Robotics clubs, schools and hobby builders want a small tracked chassis that carries their own controller, sensors and battery over floors, ramps and short grass. They buy through specialist dealers, who want a shelf-sized carton, spares that an owner can fit with hex keys, and a blue accent that marks the range. The chassis comes with motors, but without battery, driver or radio.

Owners' boards have M3 holes in no common pattern. A battery of 138 × 47 × 25 mm must fit under cover. Motor leads must unplug and must not go in reversed. The usual driver gives 9 V and 1.2 A a side continuously, with 5 A peaks. Use is dry or slightly damp; sealing is not needed.

The maker is a small metalworking shop. It has no budget for moulds or press tools, and assembles by hand.

| Need | Target or limit |
|---|---|
| Yearly volume | 1,000 |
| Payload, battery included | 2 kg, at worst all of it on top |
| Mass, without owner's equipment | 1.0 kg |
| Length × width × height | at most 320 × 290 × 90 mm |
| Ground clearance | at least 15 mm |
| Speed at full continuous load | at least 0.3 m/s |
| Ramp with payload | 15°, continuous |
| Steering | turns on the spot with payload, hard floor |
| Kerb knocks | 3 g with payload, landing on two wheels |
| Clear flat area on top | at least 200 × 100 mm |
| Supply | 9 V, 21.6 W continuous in all |
| Factory cost | at most €70, for a shop price near €170 |

**Design reasoning**

**What the ground asks**

1. **Load cases.** I take the chassis at its limit of 1.0 kg (masses under 10), so with 2 kg on top it weighs 29.4 N.
   - A 3 g knock on two wheels puts 3 × 29.4 / 2 = 44 N on each.
   - A 15° ramp takes 7.6 N. With rolling drag assumed at 0.2 of the force pressing on the ground, the total is 13.3 N.
   - To turn on the spot, each track needs about 0.7 × 29.4 × 198 / (4 × 214) = 4.8 N for scrubbing and 2.9 N for drag, 7.7 N in all. The friction of 0.7 is also assumed.

**Tracks without a mould**

2. **Bought track.** A loop takes 59 links, so 1,000 chassis need 118,000. Moulding our own would need the tool that the brief rules out. I buy finished model-tank track: acetal links on stainless pins, 45 mm wide, 10.4 mm pitch.

3. **Twenty-one teeth.** The pins run at 34.9 mm radius.
   - With 24 teeth the chassis still fits under 90 mm, but continuous pull falls to 0.29 / 0.0398 = 7.3 N a track, too little to turn.
   - With 18 teeth the axles drop 4.9 mm, and the same hull clears the ground by only 14 mm.
   - Twenty-one also divides by three, so two discs line up on any of their three pillars.

4. **Wheelbase 197.6 mm, track centres 214 mm apart.** Using the full 320 mm would allow a wheelbase of about 235 mm. At this track spacing, turning would then need 8.6 N a track, above the continuous pull. Widening the hull to compensate would add mass. One smooth road wheel a side supports both runs between the end wheels. There is no suspension; springs and arms would add cost and mass.

**Driving straight from the gearbox**

5. **Motor.** A 25 mm brushed gearmotor, 34:1, gives 0.29 N m at 1.2 A and about 100 rpm. That is 0.29 / 0.0349 = 8.3 N a track and 21 × 10.4 mm × 100 / 60 = 0.36 m/s. At stall it gives 0.93 N m, or 27 N, and draws 4.5 A.

6. **Sprocket on the motor's own shaft.** The alternative is a separate axle with two bearings and a coupling a side. It would spare the gearbox, but adds parts to a chassis already tight on cost and mass. I accept the overhang and keep it short, with the hull walls flush with the deck's edges.
   - The track's middle lies 29.5 mm beyond the bush. A knock bends the 4 mm shaft with 44 × 29.5 / 6.28 = 207 MPa at the bush.
   - Where the flat starts, 1.5 mm further out, it can reach 44 × 28 / 5.2 = 237 MPa.
   - The bush is 6.5 mm long, so its outer edge takes 44 × 36 / 6.5 = 244 N. This is the weakest place in the chassis. The motor's maker must state what shaft and bush can bear; if it is less, the sprocket needs the separate axle.

7. **Torque path.** Two M3 set screws hold an aluminium hub on the shaft's flat. Its centre screw, at 1 N m, pulls with about 1.7 kN and clamps the outer disc on a shoulder. At a friction of 0.2 this holds 1.0 N m if the pressure stays under the washer's foot, at 3 mm mean radius, and 1.4 N m if it spreads evenly over the shoulder, at 4.2 mm. Stall needs 0.93 N m. The inner disc is keyed on two flats and joined to the outer by the pillars, as a second path. As the friction is assumed, the clamped joint has to be tried at stall.

8. **Motors at opposite corners.** Both would fit at one end, but 147 g at 95 mm would shift the balance by 14 mm. Opposite corners cancel this. The price is that one track always pulls from the front while the other pulls from the rear. With the sprockets 95 mm and the idlers 102.6 mm from the middle, the tracks are also staggered by 7.6 mm.

**Free wheels and track tension**

9. **Fixed stub axles.** Each free wheel runs on two 6 × 10 × 3 mm flanged bearings, 20 mm apart and centred on the track. The axle is 9 mm stainless hexagon, held by an M5 screw from inside.
   - At stall both runs pull the idler with 53 N, which makes 1.6 N m at the axle's foot.
   - The screw at 4 N m gives about 4 kN, which keeps the foot seated up to 6 N m.
   - Washers 20 mm across spread the moment over each face of the wall.
   - The idler's slot allows 6 mm of travel. Removing one link shortens the wheelbase by 5.2 mm, so the slot covers the step between link counts.
   - Retensioning means taking off the deck to reach the screw.

**A hull from two sheets**

10. **Pan and deck, 5052-H32, 1 mm.** A flat plate with motor brackets would need more pieces and leave the battery uncovered. Two folded sheets do both jobs.
   - Estimated masses are pan 170, deck 116, motors 147, sprockets 100, free wheels 220, tracks 210 and small parts 9 g: 972 g. In 1.52 mm sheet and with brass wheel pillars, the chassis would weigh 0.17 kg more and miss its limit.
   - The leads add about 10 g, and the strips under 12 with their screws 18 g: 1.00 kg in all. The mating leads add about 3 g of copper, and the fuses come on top, so the estimate exceeds the limit. The pan's floor needs more openings, and the chassis must then be weighed with all of these.
   - A 1 mm wall sees (1.52 / 1)² = 2.3 times the stress of a 1.52 mm one. The axles' washers are therefore 20 mm across instead of 15: their rims press with three quarters of the force, and stand 6.9 mm instead of 9.4 mm from the lower bend. About 2.3 × 0.75 × 6.9 / 9.4 = 1.3 times remains. The idlers sit only 11 mm from the walls' ends, and 7.4 mm when fully out, where their washers stand 2.6 mm over the edge. The walls must therefore still be tested at the axles' 1.6 N m, with the idlers fully out.
   - The payload at 3 g, 59 N spread over the deck, bends it with about 59 × 132 / (8 × 36) = 27 MPa.

11. **Room inside.** The pan's floor lies 34.5 mm below the deck. The pack fits between the motors and passes between the flange tabs, which stand 108 mm apart. The floor's underside is 19 mm above the ground.

12. **Fixing unknown boards.** The deck has four rows of 3.4 mm slots, 44 mm apart, so M3 screws can slide across the hull to suit a board. Along the hull, the rows alone suit only hole spacings of 44, 88 or 132 mm. The carton therefore holds two slotted strips that screw across the rows, so that a board's screws can also slide along the hull. Each is 150 × 10 mm, of 1.9 mm sheet, with a 3.4 mm hole at each end, 132 mm apart, and a 3.4 mm slot 116 mm long between them. M3 × 12 screws and nuts hold it on 6 mm spacers, which leave room for the board's nuts beneath. A board whose holes don't lie in two lines takes fewer screws, or an adapter plate. Heavy loads go straight on the deck. The pan's floor has similar slots for straps and the driver. The deck lies 21.5 mm below the tops of the tracks, so anything wider than the 169 mm between them needs spacers.

**Leads**

13. Each motor has a 100 nF capacitor and two 20 AWG leads tied to its can, ending in a keyed 10 A plug.
   - Two like plugs could be swapped, which would drive the chassis backwards. So the far plug has two poles and the near one three, with the middle one empty. On the wrong header either plug meets only one post, and its motor stays still.
   - The carton holds a mating lead for each motor: a header soldered to two 150 mm wires of 20 AWG and sleeved, with bare ends for the owner's driver. The three-pole header has no middle post.
   - The motors face opposite ways, so straight travel needs plus on one red and one black motor lead. The far mating lead crosses the colours, so at the driver it is plus on both reds.
   - The owner's driver must hold the lasting current to 1.2 A a side, or a jammed track overheats the winding. As not every driver does, each motor needs a resettable fuse that holds 1.2 A in a warm hull and trips before the winding overheats. This need is missed. Such a fuse trips surely only at about twice the current it holds, 2.4 A or more, while a track jammed at half throttle draws about 4.5 / 2 = 2.3 A. The fuse, or another cut-out, has to be worked out from the winding's heating and tested on a track jammed at full and at half throttle.

**Making**

- Pan and deck: laser-cut and folded. The pan's corners are cut away so that end and side folds do not meet.
- Twelve wheel discs, 1.9 mm 5052-H32: laser-cut, so their four patterns need no press tools. Bearing and spigot holes are reamed. Pillar holes are drilled to 3.1 mm, which keeps the two rows of teeth within about 0.2 mm.
- Hubs, 6061-T6: turned, then milled and tapped.
- Stub axles, stainless 303: turned from hexagon.
- Cone washers, 6061-T6: turned and anodised blue. They give the accent and shade the outer bearings.
- Slotted strips: laser-cut from the discs' sheet.
- Mating leads: soldered and sleeved by hand.
- Bought: tracks, gearmotors, bearings, 18 aluminium pillars, clinch nuts, screws, nuts, spacers, washers, plugs, headers, wire, sleeves, ties and capacitors.

**Assembly and service**

1. Press four clinch nuts into the pan.
2. Press the bearings into their discs, build each free wheel on its axle and screw it to the wall.
3. Solder and tie the motor leads at the bench, then fit the motors from inside.
4. Build each sprocket on its hub, push it home on the shaft and tighten the set screws.
5. Wrap the tracks, close them with the last pin and tension the idlers.
6. Screw on the deck, and pack the mating leads and the strips with their screws, nuts and spacers.

To change a motor, remove the deck, open the track, loosen the set screws, pull the sprocket and undo two screws.

**Check against the brief**

| Target | Verdict |
|---|---|
| Payload 2 kg | Met at rest: if two wheels carry everything, the shaft sees about 79 MPa, and even mild steel yields only above 200; its fatigue when driving is still to be worked out, with the notch at the flat |
| Mass 1.0 kg | Narrowly missed by estimate: 0.98 kg with its leads and 1.00 kg with the loose strips screwed on, but mating leads and fuses come on top; the pan must get lighter |
| Size | Met: 282 × 259 × 77 mm, or 290 mm long with both idlers fully out |
| Shelf-sized carton | Not drawn yet; the dealers' shelf size has to be asked |
| Ground clearance | Met: 19 mm |
| Short grass | To be tested with payload, as its drag isn't known |
| Speed | Met: 0.36 m/s at rated torque |
| 15° ramp | To be tested: 13.3 N needed, 16.6 N continuous |
| Turn on the spot | To be tested: 7.7 N needed, 8.3 N continuous a track |
| 3 g knocks | To be tested: motor shaft, bush and hull walls; rough use will wear the bush |
| Clear top area | Met: 273 × 113 mm between the screw heads |
| M3 boards | Partly met: with the strips, four screws where the holes lie in two lines up to 112 mm long; other boards take fewer, or an adapter plate, which must join the carton unless the buyer agrees to do without |
| Battery, blue accent | Met: 157 mm between the motors' ties for the pack's 138 mm, and 34.5 mm of height for its 25 mm; blue cone washers |
| Keyed leads | Met at the plugs: each fits one way round, and a swapped one leaves its motor still; the mating leads' bare ends must be wired to the driver by colour |
| Spares fitted with hex keys | Partly met: free wheels also need a 9 mm spanner, and tracks a pin punch. Would the buyer accept both tools in the carton? |
| Supply | Met: 2 × 9 V × 1.2 A = 21.6 W; 4.5 A at stall |
| Volume 1,000 | Needs no moulds or press tools; whether the shop has the hours for about 20 chassis a week isn't shown |
| Cost €70 | Not costed; served by direct drive, bought track, two-sheet hull and laser-cut discs. Part prices and working hours must be added up before release |

The hull's four corners and its slots are open, so grit and splashes can enter. Two floor drains let water out.

The model that follows has no fuses, mating leads or slotted strips. They must be in it before the chassis can be released.

design.py (build123d, millimetres) builds the pieces and their assembly, and ends with product, the parts list, where each made piece names the folder of its shop programs. Its other words: bodies: what moves as one, the first standing still; joins: how the copies of a body hold; joints: a tree, each at 0 in the pose drawn; couples: gears, screws, belts and cables; rolls: how it runs on the floor; cables: drawn only; order: each copy with the way it comes from, and how far; show: about six seconds of the product at work; along: threaded on before the wire is fixed; in_place: wound, tied or threaded where it sits; carries: the load of its use; yearly: how many are made in a year; spec: the ratings, loads, sizes and flows of such a product; drives: what moves each axis; tools: tool points with their payload; tolerances: datums, sizes and fits that matter, by piece. Part 1 of 2:

FILE: design.py
"""DIY tracked chassis: a two-sheet aluminium hull between two link tracks, one gearmotor a side."""
import math

from build123d import *


NEAR, FAR = -1, 1  # the sign of y on each side
SIDES = {"near": NEAR, "far": FAR}
UP = (Align.CENTER, Align.CENTER, Align.MIN)
DOWN = (Align.CENTER, Align.CENTER, Align.MAX)

# Track, bought as a finished loop of moulded links on steel pins. In a link x runs along the track, y across it and z towards the tread
PITCH = 10.4
LINKS = 59
TRACK_W = 45
KNUCKLE_R = 2
SEAMS = (3.1, 7, 12.8, 18)  # where the knuckles of neighbouring links meet, from the middle outward
SEAM_GAP = 0.3
HINGE_GAP = 0.2  # round the neighbour's knuckles
SHOE_T, RIB_H = 1, 1.5
TREAD_H = 3.6  # from the pins to the grouser's face
GROUSER_W, GROUSER_L = 2.6, 40
GROUSER_BACK = 0.3  # the grouser's middle lies this far behind its pin
SIPE_W, SIPE_DEPTH, SIPE_ANGLE, SIPE_YS = 0.7, 0.4, 35, (6, 11, 16)
DIMPLE_D = 1.2
WINDOW_W = 3.2
NOTCH_L, NOTCH_DEPTH, SLIT_W = 3, 1.8, 0.8  # in the track's edges, between the links
HORN_H, HORN_ROOT, HORN_TIP, HORN_T, HORN_GAP = 6, 4, 2, 1.3, 0.3
PIN_D, PIN_RUN_D = 1.2, 1.35  # a pin is tight in the leading knuckles and runs in the trailing ones

# Wheels
TEETH = 21  # seven to a spoke, so two discs are in phase on any of their three pillars
PITCH_R = PITCH / 2 / math.sin(math.pi / TEETH)
WHEEL_R = PITCH_R - KNUCKLE_R  # the rims and the tooth gaps carry the knuckles
TOOTH_TIP_R = 37
TOOTH_TIP_W = 3
SEAT_R = 2.3
DISC_T = 1.9  # the stock gauge nearest to 2 mm
SPOKES = 3
SPOKE_WINDOW_IN, SPOKE_WINDOW_OUT, SPOKE_WINDOW_W, SPOKE_WINDOW_R = 13, 27, 33, 2
PILLAR_CIRCLE_R = 16
PILLAR_HOLE_D = 3.1  # jig-drilled close to the screws, which clock the two rows of teeth
WHEEL_PILLAR_L = 18
DISC_Y = (WHEEL_PILLAR_L + DISC_T) / 2  # from the track's middle to each disc's
WHEELBASE = (LINKS - TEETH) / 2 * PITCH
AXLE_Z = PITCH_R + TREAD_H
TRACK_Y = 107
WHEEL_IN = TRACK_Y - WHEEL_PILLAR_L / 2 - DISC_T  # y of a wheel's inner face
WHEEL_OUT = TRACK_Y + WHEEL_PILLAR_L / 2 + DISC_T
STATIONS = ("idler", "road wheel", "sprocket")
SPROCKET_X = 95  # the motors sit at opposite corners: the far one at +x, the near one at -x
STATION_X = {"idler": SPROCKET_X - WHEELBASE, "road wheel": 0, "sprocket": SPROCKET_X}  # on the far side
TOOTH_ANGLE = 360 / TEETH
NEAR_PHASE = -0.35  # in pitches: how far the top teeth lean towards +x
TRACK_PHASE = {"near": NEAR_PHASE, "far": NEAR_PHASE + 0.5}  # the far loop lies half a turn on
FIRST_SPOKE = {("near", "idler"): -1, ("near", "sprocket"): 1, ("far", "idler"): -1, ("far", "sprocket"): 1}  # teeth from the top one
ROAD_WHEEL_LEAN = {"near": -20, "far": 0}

# Deck
DECK_L, DECK_W = 280, 152
DECK_T, DECK_BEND_R = 1, 1.6  # 1.5 mm would take the chassis over 1 kg
DECK_WIDE_L, DECK_END_W, DECK_CORNER_R = 230, 124, 5
LIP_H, LIP_CORNER_R = 16, 2
LIP_NOTCH_Y, LIP_NOTCH_W = 37, 4
SLOT_W, SLOT_PITCH, SLOT_ROWS, SLOT_SHIFT, SLOT_SPAN = 3.4, 44, 4, 9, 123
BRIDGE_Y, BRIDGE_W = -8, 4
SLOT_XS = [SLOT_SHIFT + (row - (SLOT_ROWS - 1) / 2) * SLOT_PITCH for row in range(SLOT_ROWS)]
DECK_SLOTS = [(x, y0, y1) for x in SLOT_XS for y0, y1 in ((-SLOT_SPAN / 2, BRIDGE_Y - BRIDGE_W / 2), (BRIDGE_Y + BRIDGE_W / 2, SLOT_SPAN / 2))]
DECK_SCREW_XS = SLOT_XS[0], SLOT_XS[-1]
DECK_SCREW_Y = (SLOT_SPAN - SLOT_W) / 2 - 0.5  # just short of the slots' ends, for the scatter of the pan's bends
DECK_SCREWS = [(x, side * DECK_SCREW_Y) for x in DECK_SCREW_XS for side in (NEAR, FAR)]

# Pan: the deck lies on the side walls' top flanges and closes the hull into a box
PAN_L, PAN_T, PAN_BEND_R = 275, DECK_T, DECK_BEND_R
PAN_SETBACK = PAN_T + PAN_BEND_R
PAN_END_H, PAN_CORNER_R = 20, 2  # the end walls stop just under the deck's lips
PAN_NOTCH_Y, PAN_NOTCH_W = -42, 3
PAN_W, PAN_SIDE_L, PAN_SIDE_H = DECK_W, 228, 35.5  # walls flush with the deck's edges keep the wheels' overhang short
FLANGE_W, TAB_W, TAB_H = 10, 36, 12  # a tab of the flange reaches under each deck screw
PAN_Z = 19  # underside, above the ground
FLOOR_Z = PAN_Z + PAN_T  # upper face
DECK_Z = PAN_Z + PAN_SIDE_H  # the deck's underside
WALL_OUT = PAN_W / 2
WALL_IN = WALL_OUT - PAN_T
AXLE_HOLE_D = 5.3
IDLER_SLACKEN, IDLER_TIGHTEN = 2, 4  # the idlers' slots take up more than one link of track
# The floor is closed but for slots like the deck's, which take the M3 screws and straps of the owner's driver and battery
FLOOR_SLOTS = [(x - SLOT_SHIFT, side * BRIDGE_W / 2, side * SLOT_SPAN / 2) for x in SLOT_XS for side in (NEAR, FAR)]
DRAIN_D, DRAINS = 7, [(side * 80, side * 57) for side in (NEAR, FAR)]  # one beside each gearbox

# Fasteners, by their standards
M3, M3_PITCH, M3_CLEAR = 3, 0.5, 3.4
M5, M5_PITCH = 5, 0.8
CAP_HEAD_D, CAP_HEAD_H, CAP_KEY = 5.5, 3, 2.5  # ISO 4762 M3, tightened to 1 N m
WHEEL_SCREW_L, DECK_SCREW_L = 8, 6
BUTTON_L, BUTTON_HEAD_D, BUTTON_HEAD_H, BUTTON_KEY = 6, 5.7, 1.65, 2  # ISO 7380 M3x6
SET_SCREW_L, SET_SCREW_KEY = 6, 1.5  # ISO 4026 M3x6
AXLE_SCREW_L, AXLE_SCREW_HEAD_D, AXLE_SCREW_HEAD_H, AXLE_SCREW_KEY = 10, 8.5, 5, 4  # ISO 4762 M5x10, class 8.8, tightened to 4 N m (2 to 6 will do)
WASHER_D, WASHER_HOLE_D, WASHER_T = 20, 5.3, 1  # penny washers M5: one on each face of the thin wall takes an axle's moment close to the bends
CLINCH_HOLE_D, CLINCH_D, CLINCH_H, CLINCH_SHANK = 4.2, 6.3, 1.5, 0.9  # self-clinching M3 nuts
PILLAR_AF, PILLAR_THREAD = 4.7, 8

# Flanged ball bearing MF106ZZ
BEARING_BORE, BEARING_D, BEARING_W, BEARING_FLANGE_D, BEARING_FLANGE_T, BEARING_RING_D = 6, 10, 3, 11.2, 0.6, 7.2
BEARING_SEAT_D = 9.99  # light, as the thin rings ask; collar and cone washer shut the flanges in

# Stub axle: z = 0 is the face that bears on the outer washer
AXLE_Y = WALL_OUT + WASHER_T
AXLE_AF = 9
AXLE_CORNER_D = AXLE_AF / math.cos(math.radians(30))
FOOT_THREAD, FOOT_TAP_DRILL, FOOT_DRILL_DEPTH = 9, 4.2, 13  # M5 for the screw through the wall
AXLE_COLLAR_D, AXLE_COLLAR_L = 7, 0.5  # touches the inner ring only
END_PLAY = 0.5
JOURNAL_D = BEARING_BORE - 0.02
JOURNAL_FROM = WHEEL_IN - BEARING_FLANGE_T - END_PLAY / 2 - AXLE_Y
AXLE_L = WHEEL_OUT + BEARING_FLANGE_T + END_PLAY / 2 - AXLE_Y
END_THREAD, END_TAP_DRILL, END_DRILL_DEPTH = 8, 2.5, 10.5  # M3 in the ends of axles and hubs
CHAMFER = 0.4

# Blue cone washer under each wheel's centre screw
CONE_D, CONE_TOP_D, CONE_H, CONE_RIM_H, CONE_FOOT_H = 10, 6.8, 3.8, 0.5, 0.3
CONE_BORE_D, CONE_FLOOR, CONE_HOLE_D = 5.8, 1.3, 3.2

# 25 mm gearmotor, 34:1: z = 0 is its face
GEARBOX_D, GEARBOX_L, GEARBOX_PLATE, CAN_D, CAN_L = 25, 21, 2.8, 24.4, 30.8
BOSS_D, BOSS_H, BOSS_HOLE_D = 7, 2.5, 7.2
MOTOR_HOLES, MOTOR_THREAD = 17, 5.5
SHAFT_D, SHAFT_L, SHAFT_FLAT, SHAFT_FLAT_L, SHAFT_INSIDE = 4, 12, 3.5, 8, 4
REAR_BOSS_D, REAR_BOSS_H = 6.4, 1.8
TAG_SPAN, TAG_W, TAG_T, TAG_L = 18, 2, 0.4, 4.5
TAG_HOLE_D = 1
PLATE_SCREW_D, PLATE_SCREW_CROSS = 4, (2.4, 0.5)  # two sunk cross-head screws hold the gearbox's front plate
STAKE_D, STAKE_DEPTH, STAKE_FROM = 4, 0.5, 4  # four lances in the can hold the magnets
MOTOR_L = GEARBOX_L + CAN_L
CAPACITOR_D, CAPACITOR_T, CAPACITOR_LEAD_D, CAPACITOR_OFF = 5, 2.4, 0.6, 3.4

# Drive hub: z = 0 is the end towards the motor. The sprocket runs on the gearmotor's own shaft and bush
HUB_D, HUB_CHAMFER = 16, 0.3
HUB_BUSH_GAP = 0.7  # pushed home, the hub stops on the shaft's tip and stays clear of the bush with the shortest shaft (11.5)
HUB_Y = WALL_IN + BOSS_H + HUB_BUSH_GAP
HUB_BORE_D, HUB_BORE_L = SHAFT_D + 0.02, SHAFT_L - BOSS_H - HUB_BUSH_GAP  # flat-bottomed
HUB_HEEL_D, HUB_HEEL_L = 10, 1.1  # fits between the motor screws' heads, and covers the step of the shaft's flat
HUB_BODY_L = WHEEL_IN - 0.3 - HUB_Y  # the inner disc floats along the flats; only the outer one is clamped
HUB_L = WHEEL_OUT - DISC_T - HUB_Y  # to the shoulder that the outer disc is clamped on
HUB_NECK_D, HUB_NECK_AF, HUB_DISC_PLAY = 14, 12, 0.15  # two flats key the inner disc
HUB_NOSE_FROM = HUB_BODY_L + 4  # beyond the flats the hub is round, HUB_NOSE_D across
HUB_NOSE_D = 11.5  # its shoulder holds 1.4 N m by friction under the centre screw
SPIGOT_HOLE_D, SPIGOT_PLAY, SPIGOT_L = 5, 0.03, 1.6  # centres the outer disc, and ends short of the cone washer
SPIGOT_D = SPIGOT_HOLE_D - SPIGOT_PLAY
HUB_END = HUB_L + SPIGOT_L
SET_SCREW_ZS = (3.4, 7.2)  # both bear on the shaft's flat

# Motor leads: tied to the can, they end in a JST VHR plug that lies on the floor until it goes to the owner's driver
WIRE_D, LEAD_BEND_R = 1.6, 8  # 20 AWG
TIE_W, TIE_T, TIE_HEAD, TIE_FROM_END = 2.5, 1, (3.6, 5, 4.7), 6
VH_PITCH, VH_POST, VH_POST_L, VH_AXIS_Z = 3.96, 1.14, 8, 3.2
VH_PLUG_L, VH_PLUG_H = 13, 6.4
VH_LATCH_W, VH_LATCH_T, VH_LATCH_GAP, VH_LATCH_ROOT, VH_HOOK = 4, 1, 2, 2, 1
PLUG_X, PLUG_Y = -30, 45  # where the leads enter the far plug; the near one lies half a turn on
PLUG_POLES = {"near": 3, "far": 2}  # the outer poles are used; on the other side's header a plug meets only one post

RPM, RATED_NM, STALL_NM, VOLTS, LOADED_A, STALL_A = 150, 0.29, 0.93, 9, 1.2, 4.5  # the gearmotor at its output shaft; RPM is the free speed, two thirds of it at the rated torque
PAYLOAD_KG, KERB_N = 2, 44  # KERB_N bears on one wheel when two take chassis and payload at 3 g


def polar(r, degrees):
    return r * math.cos(math.radians(degrees)), r * math.sin(math.radians(degrees))


def knuckle_bands(leading):
    """(y0, y1) of the five knuckles at the leading pin, or of the four at the trailing pin."""
    cuts = [-TRACK_W / 2, *(-y for y in SEAMS[::-1]), *SEAMS, TRACK_W / 2]
    bands = [(a + SEAM_GAP / 2 * (a > cuts[0]), b - SEAM_GAP / 2 * (b < cuts[-1])) for a, b in zip(cuts, cuts[1:])]
    return bands[0::2] if leading else bands[1::2]


def across(y):
    """The plane at y whose sketch has x and z as its axes; it extrudes towards -y."""
    return Plane.XZ.offset(-y)


def track_link():
    lead, trail = PITCH / 2, -PITCH / 2
    clear = KNUCKLE_R + HINGE_GAP
    bar_x = lead - GROUSER_BACK
    with BuildPart() as link:
        # shoe, and the webs that run from it to the knuckles
        Box(PITCH - 2 * clear, TRACK_W, SHOE_T)
        for y0, y1 in knuckle_bands(leading=True):
            with BuildSketch(across(y1)):
                with Locations((lead, 0)):
                    Circle(KNUCKLE_R)
                Polygon((lead - clear, -SHOE_T / 2), (lead, -SHOE_T / 2), (lead, SHOE_T / 2), (lead - clear, SHOE_T / 2), align=None)
            extrude(amount=y1 - y0)
            post_from, post_to = max(y0, -GROUSER_L / 2), min(y1, GROUSER_L / 2)
            with Locations((bar_x, (post_from + post_to) / 2, 0)):
                Box(GROUSER_W, post_to - post_from, clear, align=UP)
        for y0, y1 in knuckle_bands(leading=False):
            with BuildSketch(across(y1)):
                with Locations((trail, 0)):
                    Circle(KNUCKLE_R)
                Polygon((trail, -SHOE_T / 2), (lead - clear, -SHOE_T / 2), (lead - clear, RIB_H), (trail, RIB_H), align=None)
            extrude(amount=y1 - y0)
        # grouser across the leading hinge, with its chevron sipes
        with BuildSketch(Plane.XY.offset(clear)):
            with Locations((bar_x, 0)):
                Rectangle(GROUSER_W, GROUSER_L)
        extrude(amount=TREAD_H - clear, taper=10)
        with BuildSketch(Plane.XY.offset(TREAD_H)):
            for side in (NEAR, FAR):
                with Locations([(bar_x, side * y) for y in SIPE_YS]):
                    Rectangle(2 * GROUSER_W, SIPE_W, rotation=side * SIPE_ANGLE)
            with Locations((bar_x, 0)):
                Circle(DIMPLE_D / 2)
        extrude(amount=-SIPE_DEPTH, mode=Mode.SUBTRACT)
        # windows for the teeth, and the notched edges
        with BuildSketch():
            for side in (NEAR, FAR):
                with Locations((lead - KNUCKLE_R, side * DISC_Y)):
                    Rectangle(PITCH, WINDOW_W, align=(Align.MAX, Align.CENTER))
                with Locations((lead + KNUCKLE_R, side * TRACK_W / 2), (trail + KNUCKLE_R, side * TRACK_W / 2)):
                    Rectangle(NOTCH_L, 2 * NOTCH_DEPTH)
                with Locations((trail + KNUCKLE_R, side * TRACK_W / 2)):
                    Rectangle(SLIT_W, TRACK_W - 2 * SEAMS[-1] - SEAM_GAP, align=(Align.MIN, Align.CENTER))
        extrude(amount=KNUCKLE_R, both=True, mode=Mode.SUBTRACT)
        # guide horns, which run between the discs
        horn_y = WHEEL_PILLAR_L / 2 - HORN_GAP - HORN_T / 2
        for side in (NEAR, FAR):
            with BuildSketch(across(side * horn_y)):
                Polygon((-HORN_TIP / 2, -HORN_H), (HORN_TIP / 2, -HORN_H), (HORN_ROOT / 2, 0), (-HORN_ROOT / 2, 0), align=None)
            extrude(amount=HORN_T / 2, both=True)
        with BuildSketch(Plane.XZ):
            with Locations((lead, 0)):
                Circle(PIN_D / 2)
            with Locations((trail, 0)):
                Circle(PIN_RUN_D / 2)
        extrude(amount=TRACK_W / 2, both=True, mode=Mode.SUBTRACT)
    return link.part


def track_pin():
    """The pin in a link's leading knuckles."""
    with BuildPart() as pin:
        with Locations((PITCH / 2, 0, 0)):
            Cylinder(PIN_D / 2, TRACK_W - 0.4, rotation=(90, 0, 0))
    return pin.part


def on_loop(s):
    """The point s pitches along the pins' path, which starts above the wheel at -x and runs towards +x."""
    run, wrap = (LINKS - TEETH) / 2, TEETH / 2
    lower, s = divmod(s % LINKS, run + wrap)
    up, ahead = polar(PITCH_R, max(s - run, 0) * TOOTH_ANGLE)
    return Vector(min(s, run) * PITCH - WHEELBASE / 2 + ahead, 0, up) * (-1 if lower else 1)


def make_track_chain():
    """The closed loop of links and pins, about its middle."""
    parts = track_link(), track_pin()
    pins = [on_loop(k + NEAR_PHASE + 0.5) for k in range(LINKS + 1)]
    places = [Plane((a + b) / 2, x_dir=b - a, z_dir=(b - a).cross(Vector(0, 1, 0))).location for a, b in zip(pins, pins[1:])]
    return Compound([place * part for place in places for part in parts])


def tooth_points():
    """The tooth on +x, from the seat below it to the seat above it: seat bottom, flank foot, tip corner, and back."""
    half = TOOTH_ANGLE / 2
    seat = Vector(*polar(WHEEL_R + SEAT_R, half))
    tip = Vector(TOOTH_TIP_R, TOOTH_TIP_W / 2)
    reach = tip - seat
    foot = seat + Vector(*polar(SEAT_R, math.degrees(math.atan2(reach.Y, reach.X) - math.acos(SEAT_R / reach.length))))
    upper = [(tip.X, tip.Y), (foot.X, foot.Y), polar(WHEEL_R, half)]
    return [(x, -y) for x, y in upper[::-1]] + upper


def toothed_outline():
    def turn(point, teeth):
        return Vector(point).rotate(Axis.Z, teeth * TOOTH_ANGLE)

    _, low_foot, low_tip, tip, foot, bottom = tooth_points()
    with BuildSketch() as outline:
        with BuildLine():
            for k in range(TEETH):
                Polyline([turn(p, k) for p in (low_foot, low_tip, tip, foot)])
                ThreePointArc(turn(foot, k), turn(bottom, k), turn(low_foot, k + 1))
        make_face()
    return outline.sketch


def spoke_window():
    """The window that lies opposite the spoke on +x."""
    with BuildSketch() as window:
        Circle(SPOKE_WINDOW_OUT)
        with Locations((-SPOKE_WINDOW_IN, 0)):
            Rectangle(SPOKE_WINDOW_OUT, SPOKE_WINDOW_W, align=(Align.MAX, Align.CENTER), mode=Mode.INTERSECT)
        fillet(window.vertices(), SPOKE_WINDOW_R)
    return window.sketch


def wheel_disc(toothed, bore, flats=None, pillar_hole=PILLAR_HOLE_D):
    """A three-spoke disc on z = 0, its first spoke and tooth on +x."""
    with BuildPart() as disc:
        with BuildSketch():
            add(toothed_outline()) if toothed else Circle(WHEEL_R)
            with PolarLocations(0, SPOKES):
                add(spoke_window(), mode=Mode.SUBTRACT)
            with PolarLocations(PILLAR_CIRCLE_R, SPOKES):
                Circle(pillar_hole / 2, mode=Mode.SUBTRACT)
        extrude(amount=DISC_T)
        with BuildSketch():
            Circle(bore / 2)
            if flats:
                Rectangle(flats, bore, mode=Mode.INTERSECT)
        extrude(amount=DISC_T, mode=Mode.SUBTRACT)
    return disc.part


def make_road_wheel_disc():
    return wheel_disc(False, BEARING_SEAT_D)


def make_idler_disc():
    return wheel_disc(True, BEARING_SEAT_D)


def make_inner_sprocket_disc():
    return wheel_disc(True, HUB_NECK_D + HUB_DISC_PLAY, HUB_NECK_AF + HUB_DISC_PLAY)


def make_outer_sprocket_disc():
    return wheel_disc(True, SPIGOT_HOLE_D)


def channel(width, height, thickness, radius):
    """The section of a sheet with both edges bent up, its underside on y = 0."""
    with BuildSketch() as section:
        Rectangle(width, height, align=(Align.CENTER, Align.MIN))
        fillet(section.vertices().group_by(Axis.Y)[0], radius + thickness)
        with Locations((0, thickness)):
            RectangleRounded(width - 2 * thickness, 2 * height, radius, align=(Align.CENTER, Align.MIN), mode=Mode.SUBTRACT)
    return section.sketch


def make_deck():
    """The underside lies on z = 0 and the lips hang down."""
    bend = DECK_T + DECK_BEND_R
    with BuildPart() as deck:
        with BuildSketch(Plane((0, 0, DECK_T), x_dir=(1, 0, 0), z_dir=(0, 1, 0))):
            add(channel(DECK_L, LIP_H, DECK_T, DECK_BEND_R))
        extrude(amount=DECK_END_W / 2, both=True)
        fillet(deck.edges().filter_by(Axis.X).group_by(Axis.Z)[0], LIP_CORNER_R)
        with BuildSketch() as top:
            Rectangle(DECK_L - 2 * bend, DECK_END_W)
            Rectangle(DECK_WIDE_L, DECK_W)
            fillet([v for v in top.vertices() if abs(v.X) < DECK_WIDE_L / 2 + 1], DECK_CORNER_R)
        extrude(amount=DECK_T)
        with BuildSketch():
            for x, y0, y1 in DECK_SLOTS:
                with Locations((x, (y0 + y1) / 2)):
                    SlotOverall(y1 - y0, SLOT_W, rotation=90)
        extrude(amount=DECK_T, mode=Mode.SUBTRACT)
        with Locations([(end * (DECK_L - bend) / 2, LIP_NOTCH_Y, DECK_T) for end in (-1, 1)]):
            Box(bend, LIP_NOTCH_W, bend, align=DOWN, mode=Mode.SUBTRACT)
    return deck.part


def wall_cutouts(side):
    """(x, length between the end centres, width) of the holes and slots in one side wall, all at the axles' height."""
    far = [(STATION_X["idler"] + (IDLER_SLACKEN - IDLER_TIGHTEN) / 2, IDLER_SLACKEN + IDLER_TIGHTEN, AXLE_HOLE_D), (STATION_X["road wheel"], 0, AXLE_HOLE_D),
           (SPROCKET_X, 0, BOSS_HOLE_D), *((SPROCKET_X + way * MOTOR_HOLES / 2, 0, M3_CLEAR) for way in (-1, 1))]
    return [(side * x, length, width) for x, length, width in far]


def floor_openings():
    with BuildSketch() as openings:
        for x, y0, y1 in FLOOR_SLOTS:
            with Locations((x, (y0 + y1) / 2)):
                SlotOverall(abs(y1 - y0), SLOT_W, rotation=90)
        with Locations(DRAINS):
            Circle(DRAIN_D / 2)
    return openings.sketch


def flange_outline(hole_d=CLINCH_HOLE_D):
    """The flat of a top flange, from the end of its bend at y = 0, with the holes of its clinch nuts."""
    from_root = (Align.CENTER, Align.MIN)
    with BuildSketch() as flange:
        Rectangle(PAN_SIDE_L, FLANGE_W - PAN_SETBACK, align=from_root)
        with Locations([(x, FLANGE_W - PAN_SETBACK) for x in DECK_SCREW_XS]):
            Trapezoid(TAB_W, TAB_H, 45, align=from_root)
        fillet([v for v in flange.vertices() if v.Y > 1], DECK_CORNER_R)
        with Locations([(x, WALL_OUT - PAN_SETBACK - DECK_SCREW_Y) for x in DECK_SCREW_XS]):
            Circle(hole_d / 2, mode=Mode.SUBTRACT)
    return flange.sketch


def make_pan():
    """The underside lies on z = 0; the side walls carry the motors and axles, and the end walls close the hull."""
    with BuildPart() as pan:
        with BuildSketch(Plane.YZ):
            with Locations((0, PAN_SIDE_H / 2)):
                RectangleRounded(PAN_W, PAN_SIDE_H, PAN_SETBACK)
                RectangleRounded(PAN_W - 2 * PAN_T, PAN_SIDE_H - 2 * PAN_T, PAN_BEND_R, mode=Mode.SUBTRACT)
                Rectangle(PAN_W - 2 * PAN_SETBACK, PAN_SIDE_H, align=(Align.CENTER, Align.MIN), mode=Mode.SUBTRACT)
        extrude(amount=PAN_SIDE_L / 2, both=True)
        with BuildSketch(Plane.XY.offset(PAN_SIDE_H)):
            with Locations((0, PAN_SETBACK - WALL_OUT)):
                add(flange_outline())
            mirror(about=Plane.XZ)
        extrude(amount=-PAN_T)
        with BuildSketch(Plane.XZ):
            add(channel(PAN_L, PAN_END_H, PAN_T, PAN_BEND_R))
        extrude(amount=DECK_END_W / 2, both=True)
        fillet([e for e in pan.edges().filter_by(Axis.X) if abs(e.center().Z - PAN_END_H) < 0.01], PAN_CORNER_R)
        fillet([e for e in pan.edges().filter_by(Axis.Z) if abs(abs(e.center().X) - PAN_SIDE_L / 2) + abs(abs(e.center().Y) - DECK_END_W / 2) < 0.01], DECK_CORNER_R)
        with Locations([(end * (PAN_L - PAN_SETBACK) / 2, PAN_NOTCH_Y, 0) for end in (-1, 1)]):
            Box(PAN_SETBACK, PAN_NOTCH_W, PAN_SETBACK, align=UP, mode=Mode.SUBTRACT)
        for side in (NEAR, FAR):
            with BuildSketch(across(side * WALL_OUT)):
                for x, length, width in wall_cutouts(side):
                    with Locations((x, AXLE_Z - PAN_Z)):
                        SlotCenterToCenter(length, width) if length else Circle(width / 2)
            extrude(amount=PAN_T, both=True, mode=Mode.SUBTRACT)
        extrude(floor_openings(), amount=PAN_T, mode=Mode.SUBTRACT)
    return pan.part


def turned(profile):
    """A half section of (r, z) points, ready to revolve about z."""
    with BuildSketch(Plane.XZ) as section:
        Polygon(*profile, align=None)
    return section.sketch


def blind_hole(mouth, way, d, depth, drill, drill_depth):
    """Half section of a tapped hole at z = mouth that runs along way, with its drill's point and a broken edge."""
    steps = [(0, 0), (d / 2 + 0.2, 0), (d / 2, 0.2), (d / 2, depth), (drill / 2, depth), (drill / 2, drill_depth), (0, drill_depth + 0.3 * drill)]
    return turned([(r, mouth + way * z) for r, z in steps])


def make_stub_axle():
    corner, hex_end = AXLE_CORNER_D / 2, JOURNAL_FROM - AXLE_COLLAR_L
    profile = [(0, 0), (AXLE_AF / 2, 0), (corner, CHAMFER), (corner, hex_end - CHAMFER), (AXLE_AF / 2, hex_end), (AXLE_COLLAR_D / 2, hex_end),
               (AXLE_COLLAR_D / 2, JOURNAL_FROM), (JOURNAL_D / 2, JOURNAL_FROM), (JOURNAL_D / 2, AXLE_L - CHAMFER), (JOURNAL_D / 2 - CHAMFER, AXLE_L), (0, AXLE_L)]
    with BuildPart() as axle:
        revolve(turned(profile), Axis.Z)
        with BuildSketch():
            RegularPolygon(AXLE_AF / 2, 6, major_radius=False)
        extrude(amount=AXLE_L, mode=Mode.INTERSECT)
        revolve(blind_hole(0, 1, M5, FOOT_THREAD, FOOT_TAP_DRILL, FOOT_DRILL_DEPTH), Axis.Z, mode=Mode.SUBTRACT)
        revolve(blind_hole(AXLE_L, -1, M3, END_THREAD, END_TAP_DRILL, END_DRILL_DEPTH), Axis.Z, mode=Mode.SUBTRACT)
    return axle.part


def make_drive_hub():
    profile = [(0, HUB_BORE_L), (HUB_BORE_D / 2, HUB_BORE_L), (HUB_BORE_D / 2, HUB_CHAMFER), (HUB_BORE_D / 2 + HUB_CHAMFER, 0),
               (HUB_HEEL_D / 2 - CHAMFER, 0), (HUB_HEEL_D / 2, CHAMFER), (HUB_HEEL_D / 2, HUB_HEEL_L),
               (HUB_D / 2 - CHAMFER, HUB_HEEL_L), (HUB_D / 2, HUB_HEEL_L + CHAMFER), (HUB_D / 2, HUB_BODY_L - CHAMFER), (HUB_D / 2 - CHAMFER, HUB_BODY_L),
               (HUB_NECK_D / 2, HUB_BODY_L), (HUB_NECK_D / 2, HUB_NOSE_FROM - (HUB_NECK_D - HUB_NOSE_D) / 2), (HUB_NOSE_D / 2, HUB_NOSE_FROM),
               (HUB_NOSE_D / 2, HUB_L - HUB_CHAMFER), (HUB_NOSE_D / 2 - HUB_CHAMFER, HUB_L),
               (SPIGOT_D / 2, HUB_L), (SPIGOT_D / 2, HUB_END - HUB_CHAMFER), (SPIGOT_D / 2 - HUB_CHAMFER, HUB_END), (0, HUB_END)]
    with BuildPart() as hub:
        revolve(turned(profile), Axis.Z)
        with Locations([(way * (HUB_NECK_AF + HUB_D) / 2, 0, HUB_BODY_L) for way in (-1, 1)]):
            Box(HUB_D, HUB_D, HUB_L, align=UP, mode=Mode.SUBTRACT)
        revolve(blind_hole(HUB_END, -1, M3, END_THREAD, END_TAP_DRILL, END_DRILL_DEPTH), Axis.Z, mode=Mode.SUBTRACT)
        with BuildSketch(Plane.YZ):
            with Locations([(0, z) for z in SET_SCREW_ZS]):
                Circle(M3 / 2)
        extrude(amount=HUB_D, mode=Mode.SUBTRACT)
    return hub.part


def make_cone_washer():
    profile = [(CONE_HOLE_D / 2, 0), (AXLE_COLLAR_D / 2, 0), (AXLE_COLLAR_D / 2, CONE_FOOT_H), (CONE_D / 2, CONE_FOOT_H), (CONE_D / 2, CONE_FOOT_H + CONE_RIM_H),
               (CONE_TOP_D / 2, CONE_H), (CONE_BORE_D / 2, CONE_H), (CONE_BORE_D / 2, CONE_FLOOR), (CONE_HOLE_D / 2, CONE_FLOOR)]
    with BuildPart() as washer:
        revolve(turned(profile), Axis.Z)
    return washer.part


# Bought parts


def make_motor_plug(poles):
    """JST VHR plug with crimped contacts in its outer poles, lying on z = 0: the leads enter at x = 0, and the latch on top keys it."""
    corner = (Align.MAX, Align.CENTER, Align.MIN)
    with BuildPart() as plug:
        Box(VH_PLUG_L, poles * VH_PITCH, VH_PLUG_H, align=corner)
        with Locations([(VH_POST_L - VH_PLUG_L, way * (poles - 1) * VH_PITCH / 2, VH_AXIS_Z - VH_POST / 2) for way in (-1, 1)]):
            Box(VH_POST_L, VH_POST, VH_POST, align=corner, mode=Mode.SUBTRACT)
        with Locations((-VH_PLUG_L / 3, 0, VH_PLUG_H)):
            Box(VH_LATCH_ROOT, VH_LATCH_W, VH_LATCH_GAP, align=corner)
        with Locations((0, 0, VH_PLUG_H + VH_LATCH_GAP)):
            Box(VH_PLUG_L, VH_LATCH_W, VH_LATCH_T, align=corner)
        with Locations((VH_HOOK - VH_PLUG_L, 0, VH_PLUG_H + VH_LATCH_GAP - VH_HOOK)):
            Box(VH_HOOK, VH_LATCH_W, VH_HOOK, align=corner)
    return plug.part


def make_gearmotor():
    with BuildPart() as motor:
        Cylinder(GEARBOX_D / 2 - 0.1, GEARBOX_L, align=DOWN)  # sleeve over the spur stages
        with Locations((0, 0, 0), (0, 0, GEARBOX_PLATE - GEARBOX_L)):
            Cylinder(GEARBOX_D / 2, GEARBOX_PLATE, align=DOWN)
        with Locations((0, 0, -GEARBOX_L)):
            Cylinder(CAN_D / 2, CAN_L, align=DOWN)
        fillet(motor.edges().group_by(Axis.Z)[0], 0.6)
        Cylinder(BOSS_D / 2, BOSS_H, align=UP)  # output bush
        with Locations((0, 0, -SHAFT_INSIDE)):
            Cylinder(SHAFT_D / 2 + 0.02, SHAFT_INSIDE + BOSS_H, align=UP, mode=Mode.SUBTRACT)
        with PolarLocations(MOTOR_HOLES / 2, 2):
            Cylinder(M3 / 2, MOTOR_THREAD, align=DOWN, mode=Mode.SUBTRACT)
        with Locations((0, 0, -MOTOR_L)):
            Cylinder(REAR_BOSS_D / 2, REAR_BOSS_H, align=DOWN)
            with PolarLocations(TAG_SPAN / 2, 2):
                Box(TAG_W, TAG_T, TAG_L, align=DOWN)
        with Locations([(way * TAG_SPAN / 2, 0, TAG_W / 2 - TAG_L - MOTOR_L) for way in (-1, 1)]):
            Cylinder(TAG_HOLE_D / 2, TAG_T, rotation=(90, 0, 0), mode=Mode.SUBTRACT)
        with PolarLocations(MOTOR_HOLES / 2, 2, start_angle=90):
            Cylinder(PLATE_SCREW_D / 2, 0.2, align=DOWN, mode=Mode.SUBTRACT)
            for angle in (0, 90):
                Box(*PLATE_SCREW_CROSS, 1, rotation=(0, 0, angle), align=DOWN, mode=Mode.SUBTRACT)
        with Locations((0, 0, -GEARBOX_L - STAKE_FROM)):
            with PolarLocations(CAN_D / 2 - STAKE_DEPTH, 4, start_angle=45):
                Cylinder(STAKE_D / 2, 2 * STAKE_DEPTH, arc_size=180, rotation=(0, 90, -90), align=(Align.CENTER, Align.MIN, Align.MIN), mode=Mode.SUBTRACT)
    return motor.part


def make_gearmotor_shaft():
    with BuildPart() as shaft:
        with Locations((0, 0, SHAFT_L)):
            Cylinder(SHAFT_D / 2, SHAFT_L + SHAFT_INSIDE - 0.1, align=DOWN)
        chamfer(shaft.edges().group_by(Axis.Z)[-1], 0.3)
        with Locations((SHAFT_FLAT - SHAFT_D / 2, 0, SHAFT_L)):
            Box(SHAFT_D, SHAFT_D, SHAFT_FLAT_L, align=(Align.MIN, Align.CENTER, Align.MAX), mode=Mode.SUBTRACT)
    return shaft.part


def make_suppression_capacitor():
    """A ceramic disc whose leads lie along x."""
    with BuildPart() as capacitor:
        with Locations((0, CAPACITOR_D / 2 - CAPACITOR_LEAD_D, 0)):
            Cylinder(CAPACITOR_D / 2, CAPACITOR_T)
        fillet(capacitor.edges().filter_by(GeomType.CIRCLE), 0.8)
        Box(TAG_SPAN + TAG_W, CAPACITOR_LEAD_D, CAPACITOR_LEAD_D)
    return capacitor.part


def make_cable_tie():
    """Drawn shut round a motor's can and the two leads that lie along it at -y; the head is at -x."""
    leads = (CAN_D + WIRE_D) / 2
    with BuildPart() as tie:
        for strap, mode in ((TIE_T, Mode.ADD), (0, Mode.SUBTRACT)):
            can, pair = CAN_D / 2 + strap, WIRE_D + strap
            slant = math.degrees(math.asin((can - pair) / leads))
            with BuildSketch():
                Circle(can)
                with Locations((0, -leads)):
                    Circle(pair)
                high, low = Vector(polar(can, -slant)), Vector(polar(pair, -slant)) - Vector(0, leads)
                Polygon((-high.X, high.Y), (-low.X, low.Y), (low.X, low.Y), (high.X, high.Y), align=None)
            extrude(amount=TIE_W / 2, both=True, mode=mode)
        with Locations((-(CAN_D + TIE_T) / 2, 0, 0)):
            Box(*TIE_HEAD, align=(Align.MAX, Align.CENTER, Align.CENTER))
    return tie.part


def make_bearing_outer_ring():
    """The flange's seating face lies on z = 0, with the flange above it."""
    with BuildPart() as ring:
        Cylinder(BEARING_D / 2, BEARING_W - BEARING_FLANGE_T, align=DOWN)
        chamfer(ring.edges().group_by(Axis.Z)[0], 0.15)
        Cylinder(BEARING_FLANGE_D / 2, BEARING_FLANGE_T, align=UP)
        Cylinder(BEARING_RING_D / 2 + 0.03, 2 * BEARING_W, mode=Mode.SUBTRACT)
    return ring.part


def make_bearing_inner_ring():
    with BuildPart() as ring:
        with BuildSketch(Plane.XY.offset(BEARING_FLANGE_T)):
            Circle(BEARING_RING_D / 2)
            Circle(BEARING_BORE / 2, mode=Mode.SUBTRACT)
        extrude(amount=-BEARING_W)
    return ring.part


def make_wheel_pillar():
    with BuildPart() as pillar:
        Cylinder(0.59 * PILLAR_AF, WHEEL_PILLAR_L, align=UP)
        chamfer(pillar.edges().filter_by(GeomType.CIRCLE), 0.08 * PILLAR_AF)
        with BuildSketch():
            RegularPolygon(PILLAR_AF / 2, 6, major_radius=False, rotation=30)
        extrude(amount=WHEEL_PILLAR_L, mode=Mode.INTERSECT)
        with Locations((0, 0, 0), (0, 0, WHEEL_PILLAR_L - PILLAR_THREAD)):
            Cylinder(M3 / 2, PILLAR_THREAD, align=UP, mode=Mode.SUBTRACT)
    return pillar.part


def make_clinch_nut():
    with BuildPart() as nut:
        Cylinder(CLINCH_D / 2, CLINCH_H, align=UP)
        Cylinder(CLINCH_HOLE_D / 2, CLINCH_SHANK, align=DOWN)
        Hole(M3 / 2)
    return nut.part


def key_socket(top, af):
    with BuildSketch(Plane.XY.offset(top)) as socket:
        RegularPolygon(af / 2, 6, major_radius=False)
    return socket.sketch


def make_cap_screw(length, d=M3, head_d=CAP_HEAD_D, head_h=CAP_HEAD_H, key=CAP_KEY):
    with BuildPart() as screw:
        Cylinder(head_d / 2, head_h, align=UP)
        Cylinder(d / 2, length, align=DOWN)
        chamfer(screw.edges().group_by(Axis.Z)[0] + screw.edges().group_by(Axis.Z)[-1], 0.1 * d)
        extrude(key_socket(head_h, key), amount=-0.55 * head_h, mode=Mode.SUBTRACT)
    return screw.part


def make_axle_screw():
    return make_cap_screw(AXLE_SCREW_L, M5, AXLE_SCREW_HEAD_D, AXLE_SCREW_HEAD_H, AXLE_SCREW_KEY)


def make_button_screw():
    with BuildPart() as screw:
        with BuildSketch(Plane.XZ):
            with BuildLine():
                Polyline((1.3, BUTTON_HEAD_H), (0, BUTTON_HEAD_H), (0, -BUTTON_L), (M3 / 2 - 0.35, -BUTTON_L), (M3 / 2, 0.35 - BUTTON_L), (M3 / 2, 0),
                         (BUTTON_HEAD_D / 2, 0), (BUTTON_HEAD_D / 2, 0.25))
                RadiusArc((1.3, BUTTON_HEAD_H), (BUTTON_HEAD_D / 2, 0.25), 3)
            make_face()
        revolve(axis=Axis.Z)
        extrude(key_socket(BUTTON_HEAD_H, BUTTON_KEY), amount=-1.1, mode=Mode.SUBTRACT)
    return screw.part


def make_set_screw():
    with BuildPart() as screw:
        Cylinder(M3 / 2, SET_SCREW_L, align=DOWN)
        chamfer(screw.edges().group_by(Axis.Z)[0], 0.35)
        extrude(key_socket(0, SET_SCREW_KEY), amount=-2.3, mode=Mode.SUBTRACT)
    return screw.part


def make_axle_washer():
    with BuildPart() as washer:
        Cylinder(WASHER_D / 2, WASHER_T, align=UP)
        Hole(WASHER_HOLE_D / 2)
    return washer.part


# Places

FLIP = Rot(180, 0, 0)
WHEELS = [(side, station) for side in SIDES for station in STATIONS]
FREE_WHEELS = [wheel for wheel in WHEELS if wheel[1] != "sprocket"]
SPROCKETS = [wheel for wheel in WHEELS if wheel[1] == "sprocket"]


def wheel_x(wheel):
    return SIDES[wheel[0]] * STATION_X[wheel[1]]


def wheel_lean(wheel):
    """How far the first spoke leans from the vertical towards +x."""
    return (FIRST_SPOKE[wheel] + TRACK_PHASE[wheel[0]]) * TOOTH_ANGLE if wheel in FIRST_SPOKE else ROAD_WHEEL_LEAN[wheel[0]]


def on_axis(wheel, y, lean=None):
    """A place on a wheel's axis, y from the middle of the hull: z points outward and x along the first spoke."""
    sign = SIDES[wheel[0]]
    up, ahead = polar(1, wheel_lean(wheel) if lean is None else lean)
    return Plane((wheel_x(wheel), sign * y, AXLE_Z), x_dir=(ahead, 0, up), z_dir=(0, sign, 0)).location


def at_spokes(place):
    return [place * Rot(0, 0, k * 360 / SPOKES) * Pos(PILLAR_CIRCLE_R, 0, 0) for k in range(SPOKES)]


def motor_place(side):
    return on_axis((side, "sprocket"), WALL_IN, 90 * SIDES[side])


def turned_about(side):
    """The near side's inner parts are the far side's, half a turn on."""
    return Rot(0, 0, 180 * (SIDES[side] == NEAR))


def disc_places(station):
    return [on_axis((side, station), y) for side in SIDES for y in (WHEEL_IN, WHEEL_OUT - DISC_T)]

TRACK_PLACES = [Pos(sign * (SPROCKET_X - WHEELBASE / 2), sign * TRACK_Y, AXLE_Z) * Rot(0, 180 * (sign == FAR), 0) for sign in SIDES.values()]
BEARING_PLACES = [place for wheel in FREE_WHEELS for place in (on_axis(wheel, WHEEL_IN) * FLIP, on_axis(wheel, WHEEL_OUT))]
TIE_Y = WALL_IN - MOTOR_L + TIE_FROM_END
CONE_PLACES = [on_axis(wheel, WHEEL_OUT if wheel in SPROCKETS else AXLE_Y + AXLE_L) for wheel in WHEELS]

if __name__ == "__main__":
    chain, tie = make_track_chain(), make_cable_tie()
    wheel_screw, deck_screw, button_screw, set_screw = make_cap_screw(WHEEL_SCREW_L), make_cap_screw(DECK_SCREW_L), make_button_screw(), make_set_screw()
    idler_disc, road_wheel_disc, inner_disc, outer_disc = make_idler_disc(), make_road_wheel_disc(), make_inner_sprocket_disc(), make_outer_sprocket_disc()
    wheel_pillar, clinch_nut = make_wheel_pillar(), make_clinch_nut()
    axle, washer, axle_screw, hub, cone = make_stub_axle(), make_axle_washer(), make_axle_screw(), make_drive_hub(), make_cone_washer()
    outer_ring, inner_ring = make_bearing_outer_ring(), make_bearing_inner_ring()
    motor, shaft, capacitor = make_gearmotor(), make_gearmotor_shaft(), make_suppression_capacitor()
    assembly = Compound(children=[
        Pos(0, 0, PAN_Z) * make_pan(),  # Pan-1
        Pos(0, 0, DECK_Z) * make_deck(),  # Deck-1
        *[Pos(x, y, DECK_Z - PAN_T) * FLIP * clinch_nut for x, y in DECK_SCREWS],  # Clinch nut
        *[Pos(x, y, DECK_Z + DECK_T) * deck_screw for x, y in DECK_SCREWS],  # Deck screw, thread lock
        *[motor_place(side) * motor for side in SIDES],  # Gearmotor
        *[on_axis(wheel, WALL_IN) * shaft for wheel in SPROCKETS],  # Gearmotor shaft
        *[motor_place(side) * Pos(way * MOTOR_HOLES / 2, 0, PAN_T) * button_screw for side in SIDES for way in (-1, 1)],  # Motor screw, thread lock
        *[motor_place(side) * Pos(0, (TAG_T + CAPACITOR_LEAD_D) / 2, -MOTOR_L - CAPACITOR_OFF) * capacitor for side in SIDES],  # Suppression capacitor
        *[on_axis(wheel, HUB_Y) * hub for wheel in SPROCKETS],  # Drive hub
        *[on_axis(wheel, HUB_Y + z) * Pos(SHAFT_FLAT - SHAFT_D / 2 + SET_SCREW_L, 0, 0) * Rot(0, 90, 0) * set_screw for wheel in SPROCKETS for z in SET_SCREW_ZS],  # Set screw, thread lock
        *[on_axis(wheel, WHEEL_IN) * inner_disc for wheel in SPROCKETS],  # Inner sprocket disc
        *[on_axis(wheel, WHEEL_OUT - DISC_T) * outer_disc for wheel in SPROCKETS],  # Outer sprocket disc
        *[place * idler_disc for place in disc_places("idler")],  # Idler disc
        *[place * road_wheel_disc for place in disc_places("road wheel")],  # Road wheel disc
        *[place * wheel_pillar for wheel in WHEELS for place in at_spokes(on_axis(wheel, WHEEL_IN + DISC_T))],  # Wheel pillar
        *[place * FLIP * wheel_screw for wheel in WHEELS for place in at_spokes(on_axis(wheel, WHEEL_IN))],  # Inner pillar screw, thread lock
        *[place * wheel_screw for wheel in WHEELS for place in at_spokes(on_axis(wheel, WHEEL_OUT))],  # Outer pillar screw, thread lock
        *[on_axis(wheel, AXLE_Y, 90) * axle for wheel in FREE_WHEELS],  # Stub axle
        *[on_axis(wheel, y, 0) * washer for wheel in FREE_WHEELS for y in (WALL_OUT, WALL_IN - WASHER_T)],  # Axle washer
        *[on_axis(wheel, WALL_IN - WASHER_T, 0) * FLIP * axle_screw for wheel in FREE_WHEELS],  # Axle screw, thread lock
        *[place * outer_ring for place in BEARING_PLACES],  # Bearing outer ring
        *[place * inner_ring for place in BEARING_PLACES],  # Bearing inner ring
        *[place * cone for place in CONE_PLACES],  # Cone washer
        *[place * Pos(0, 0, CONE_FLOOR) * wheel_screw for place in CONE_PLACES],  # Centre screw, thread lock
        *[place * chain for place in TRACK_PLACES],  # Track chain
        *[turned_about(side) * Pos(SPROCKET_X, TIE_Y, AXLE_Z) * Rot(90, 0, 0) * tie for side in SIDES],  # Cable tie
        turned_about("near") * Pos(PLUG_X, PLUG_Y, FLOOR_Z) * make_motor_plug(PLUG_POLES["near"]),  # Near motor plug-1
        turned_about("far") * Pos(PLUG_X, PLUG_Y, FLOOR_Z) * make_motor_plug(PLUG_POLES["far"]),  # Far motor plug-1
    ])


def copies(piece, first=1, count=1):
    return [f"{piece}-{first + k}" for k in range(count)]


def tapped(d, pitch, start, end):
    return {"male": False, "d": d, "pitch": pitch, "from": start, "to": end}


def end_hole(z):
    return tapped(M3, M3_PITCH, [0, 0, z], [0, 0, z - END_THREAD])


def wheel_parts(wheel):
    """The copies of one wheel, by their role."""
    n, side = WHEELS.index(wheel), list(SIDES).index(wheel[0])
    on_spokes = {"pillars": "Wheel pillar", "inner screws": "Inner pillar screw, thread lock", "outer screws": "Outer pillar screw, thread lock"}
    parts = {role: copies(piece, SPOKES * n + 1, SPOKES) for role, piece in on_spokes.items()}
    parts |= {"cone": copies("Cone washer", n + 1), "centre screw": copies("Centre screw, thread lock", n + 1)}
    if wheel in SPROCKETS:
        return parts | {"discs": copies("Inner sprocket disc", side + 1) + copies("Outer sprocket disc", side + 1), "hub": copies("Drive hub", side + 1),
                        "set screws": copies("Set screw, thread lock", 2 * side + 1, 2), "shaft": copies("Gearmotor shaft", side + 1)}
    free = FREE_WHEELS.index(wheel)
    return parts | {"discs": copies(f"{wheel[1].capitalize()} disc", 2 * side + 1, 2), "outer rings": copies("Bearing outer ring", 2 * free + 1, 2),
                    "inner rings": copies("Bearing inner ring", 2 * free + 1, 2), "axle": copies("Stub axle", free + 1),
                    "washers": copies("Axle washer", 2 * free + 1, 2), "axle screw": copies("Axle screw, thread lock", free + 1)}


def turning(wheel):
    still = () if wheel in SPROCKETS else ("inner rings", "axle", "washers", "axle screw", "cone", "centre screw")
    return [copy for role, names in wheel_parts(wheel).items() if role not in still for copy in names]


def track_couples(wheel):
    """The track turns an idler by both rows of teeth, and a road wheel by its rims."""
    side, station = wheel
    rows = list(zip(wheel_parts(wheel)["discs"], wheel_parts((side, "sprocket"))["discs"]))
    if station == "road wheel":
        rows = [rows[SIDES[side] > 0]]
    return [{"follows": " ".join(wheel), "drive": f"{side} sprocket", "between": list(row), "belt": f"Track chain-{list(SIDES).index(side) + 1}"} for row in rows]


def drive_to(turns, seconds):
    """Both sprockets turn alike, and the chassis travels one link for each tooth."""
    return {"move": {**{f"{side} sprocket": 360 * turns for side in SIDES}, "roll": turns * TEETH * PITCH}, "seconds": seconds}


def put(names, way, travel):
    return {"put": names, "from": way, "travel": travel}


def wheel_steps(wheel):
    """A wheel is built at the bench on its own hub or axle, which sets both discs in line before the pillars' screws are tightened."""
    parts, name = wheel_parts(wheel), " ".join(wheel)
    out, inward = [0, SIDES[wheel[0]], 0], [0, -SIDES[wheel[0]], 0]
    pillars = [put(parts["pillars"], out, 10), put(parts["inner screws"], inward, 12)]
    close = [put(parts["outer screws"], out, 12), put(parts["cone"], out, 10), put(parts["centre screw"], out, 15)]
    if wheel in SPROCKETS:
        up, ahead = polar(1, wheel_lean(wheel))
        return [{"group": name, "steps": [{"put": parts["hub"]}, put(parts["discs"][:1], out, 30), *pillars, put(parts["discs"][1:], out, 10), *close]},
                put([f"@{name}"], out, 20), put(parts["set screws"], [ahead, 0, up], 10)]
    halves = [{"group": f"{name} {half}", "steps": [{"put": [disc]}, put(rings, way, 8)]}
              for half, way, disc, *rings in zip(("inner", "outer"), (inward, out), parts["discs"], parts["outer rings"], parts["inner rings"])]
    return [*halves, {"group": name, "steps": [{"put": parts["axle"]}, put([f"@{name} inner"], out, 30), *pillars, put([f"@{name} outer"], out, 10), *close]},
            *({"put": inside, "path": [[0, inward[1] * 2 * FLANGE_W, 0], [0, 0, 40]]} for inside in (parts["washers"][1:], parts["axle screw"])),
            put(parts["washers"][:1], out, 10), put([f"@{name}"], out, 20)]


def motor_steps(side):
    """Capacitor and leads are soldered on and tied to the can at the bench; the motor then goes in under the flange."""
    n = list(SIDES).index(side) + 1
    return [{"group": f"{side} motor", "steps": [{"put": [f"Gearmotor-{n}", f"Gearmotor shaft-{n}"]}, put([f"Suppression capacitor-{n}"], [0, -SIDES[side], 0], 10),
                                                 {"put": [f"Cable tie-{n}"], "in_place": "tied"}]},
            {"put": [f"@{side} motor"], "path": [[0, -SIDES[side] * (SHAFT_L + FLANGE_W + 2), 0], [0, 0, 40]]},
            put(copies("Motor screw, thread lock", 2 * n - 1, 2), [0, SIDES[side], 0], 10), put([f"{side.capitalize()} motor plug-1"], [0, 0, 1], 40)]


def motor_lead(side, way, colour):
    """From a motor tag round under the can, through the tie, and along the floor to its pole of the plug."""
    sign, tag_y, under = SIDES[side], WALL_IN - MOTOR_L - TAG_L, AXLE_Z - (CAN_D + WIRE_D) / 2
    tag_x, tied_x = SPROCKET_X + way * TAG_SPAN / 2, SPROCKET_X + way * WIRE_D / 2
    way_points = [((tag_x, tag_y, AXLE_Z), (0, -1, 0)),
                  (((tag_x + tied_x) / 2, tag_y - LEAD_BEND_R, (AXLE_Z + under) / 2), (tied_x - tag_x, 0, under - AXLE_Z)),
                  ((tied_x, tag_y, under), (0, 1, 0)),
                  ((tied_x, TIE_Y + TIE_W, under), (0, 1, 0)),
                  ((SPROCKET_X - 2 * LEAD_BEND_R, PLUG_Y + way * WIRE_D / 2, FLOOR_Z + WIRE_D), (-1, 0, 0)),
                  ((PLUG_X + 3 * LEAD_BEND_R, PLUG_Y + way * WIRE_D / 2, FLOOR_Z + WIRE_D / 2), (-1, 0, 0)),
                  ((PLUG_X, PLUG_Y + way * (PLUG_POLES[side] - 1) * VH_PITCH / 2, FLOOR_Z + VH_AXIS_Z), (-1, 0, 0))]
    return {"d": WIRE_D, "finish": f"{colour} plastic", "through": [["hull", *([sign * x, sign * y, z] for x, y, z in point)] for point in way_points]}


SILVER_SHEET = {"material": "aluminium 5052-H32", "finish": "aluminium"}
WHEEL_SCREW = {"bought": f"ISO4762 M3x{WHEEL_SCREW_L}", "finish": "stainless steel"}
GEARMOTOR = f"gear motor 25 mm, brushed, spur gearbox 34:1, {VOLTS} V, {RPM} rpm, {RATED_NM} N m, {STALL_A} A stalled"
TRACK = f"model tank track chain, {TRACK_W} wide, {PITCH} pitch, {LINKS} acetal links on stainless pins"
BEARING = "flanged ball bearing MF106ZZ, 6 x 10 x 3, shielded"

product = {
    "name": "DIY aluminium tracked robot chassis",
    "yearly": 1000,
    "pieces": {
        "Pan": {"folder": "pan", **SILVER_SHEET},
        "Deck": {"folder": "deck", **SILVER_SHEET},
        "Inner sprocket disc": {"folder": "inner_sprocket_disc", **SILVER_SHEET},
        "Outer sprocket disc": {"folder": "outer_sprocket_disc", **SILVER_SHEET},
        "Idler disc": {"folder": "idler_disc", **SILVER_SHEET},
        "Road wheel disc": {"folder": "road_wheel_disc", **SILVER_SHEET},
        "Drive hub": {"folder": "drive_hub", "material": "aluminium 6061-T6", "finish": "aluminium",
                      "threads": [end_hole(HUB_END), *(tapped(M3, M3_PITCH, [HUB_D / 2, 0, z], [SHAFT_D / 2, 0, z]) for z in SET_SCREW_ZS)]},
        "Stub axle": {"folder": "stub_axle", "material": "stainless steel 303", "finish": "stainless steel",
                      "threads": [end_hole(AXLE_L), tapped(M5, M5_PITCH, [0, 0, 0], [0, 0, FOOT_THREAD])]},
        "Cone washer": {"folder": "cone_washer", "material": "aluminium 6061-T6", "finish": "#1c3c9c anodised aluminium"},
        "Track chain": {"bought": TRACK, "material": "acetal (POM)", "finish": "black plastic", "grams": 105},
        "Cable tie": {"bought": "nylon tie wrap, 2.5 wide, tail cut off", "material": "PA6", "finish": "black plastic"},
        "Gearmotor": {"bought": GEARMOTOR, "material": "steel", "finish": "zinc steel", "grams": 72,
                      "threads": [tapped(M3, M3_PITCH, [x, 0, 0], [x, 0, -MOTOR_THREAD]) for x in (-MOTOR_HOLES / 2, MOTOR_HOLES / 2)]},
        "Gearmotor shaft": {"bought": GEARMOTOR, "material": "steel", "finish": "steel", "grams": 1.5},
        "Suppression capacitor": {"bought": "ceramic suppression capacitor 100 nF 50 V", "material": "ceramic", "finish": "#c8862c plastic", "grams": 0.2},
        "Bearing outer ring": {"bought": BEARING, "material": "bearing steel", "finish": "steel", "grams": 0.6},
        "Bearing inner ring": {"bought": BEARING, "material": "bearing steel", "finish": "steel", "grams": 0.25},
        "Wheel pillar": {"bought": f"hexagon standoff M3 x {WHEEL_PILLAR_L}, female-female, {PILLAR_AF} across flats, aluminium", "material": "aluminium 6061-T6", "finish": "aluminium", "grams": 0.6,
                         "threads": [tapped(M3, M3_PITCH, [0, 0, 0], [0, 0, PILLAR_THREAD]), tapped(M3, M3_PITCH, [0, 0, WHEEL_PILLAR_L], [0, 0, WHEEL_PILLAR_L - PILLAR_THREAD])]},
        "Clinch nut": {"bought": "CLINCH M3", "finish": "zinc steel"},
        "Axle washer": {"bought": "penny washer M5, 20 x 1, zinc steel", "material": "mild steel", "finish": "zinc steel", "grams": 2.29},
        "Axle screw, thread lock": {"bought": f"ISO4762 M5x{AXLE_SCREW_L}", "finish": "zinc steel"},
        "Deck screw, thread lock": {"bought": f"ISO4762 M3x{DECK_SCREW_L}", "finish": "stainless steel"},
        "Inner pillar screw, thread lock": WHEEL_SCREW, "Outer pillar screw, thread lock": WHEEL_SCREW, "Centre screw, thread lock": WHEEL_SCREW,
        "Motor screw, thread lock": {"bought": f"ISO7380 M3x{BUTTON_L}", "finish": "stainless steel"},
        "Set screw, thread lock": {"bought": f"ISO4026 M3x{SET_SCREW_L}"},
        "Near motor plug": {"bought": "keyed plug JST VHR-3N with two crimp contacts, middle pole empty, 10 A", "material": "PA6", "finish": "white plastic", "grams": 1},
        "Far motor plug": {"bought": "keyed plug JST VHR-2N with crimp contacts, 10 A", "material": "PA6", "finish": "white plastic", "grams": 0.7},
    },
    "bodies": {"hull": ["Pan-1"], **{" ".join(wheel): turning(wheel) for wheel in WHEELS}},
    "joins": [*[[ring, disc, "press"] for wheel in FREE_WHEELS for ring, disc in zip(wheel_parts(wheel)["outer rings"], wheel_parts(wheel)["discs"])],  # with retaining compound
              *[[nut, "Pan-1", "press"] for nut in copies("Clinch nut", 1, 4)],  # the sheet flows into their undercuts
              *[[f"Cable tie-{n}", f"Gearmotor-{n}", "tie"] for n in (1, 2)],
              *[[f"{side.capitalize()} motor plug-1", "Pan-1", "rests"] for side in SIDES],
              *[[f"Suppression capacitor-{n}", f"Gearmotor-{n}", "solder"] for n in (1, 2)]],
    "joints": [{"name": " ".join(wheel), "type": "hinge", "on": "hull", "moves": " ".join(wheel), "at": [wheel_x(wheel), SIDES[wheel[0]] * TRACK_Y, AXLE_Z], "axis": [0, 1, 0]}
               for wheel in WHEELS],
    "couples": [couple for wheel in FREE_WHEELS for couple in track_couples(wheel)],
    # The chassis stands on the tracks' lower runs, and no wheel touches the floor. Each motor drives its own track, and their difference steers.
    "rolls": {"along": [1, 0, 0], "wheels": []},
    "drives": [{"joint": f"{side} sprocket", "by": [f"Gearmotor-{n}", f"Gearmotor shaft-{n}"], "rated": RATED_NM, "peak": STALL_NM, "speed": RPM * 6}
               for n, side in enumerate(SIDES, 1)],
    "tools": [{"on": "Deck-1", "at": [0, 0, DECK_Z + DECK_T], "payload_kg": PAYLOAD_KG}],
    "carries": [{"on": ["Deck-1"], "newtons": 10 * PAYLOAD_KG}],
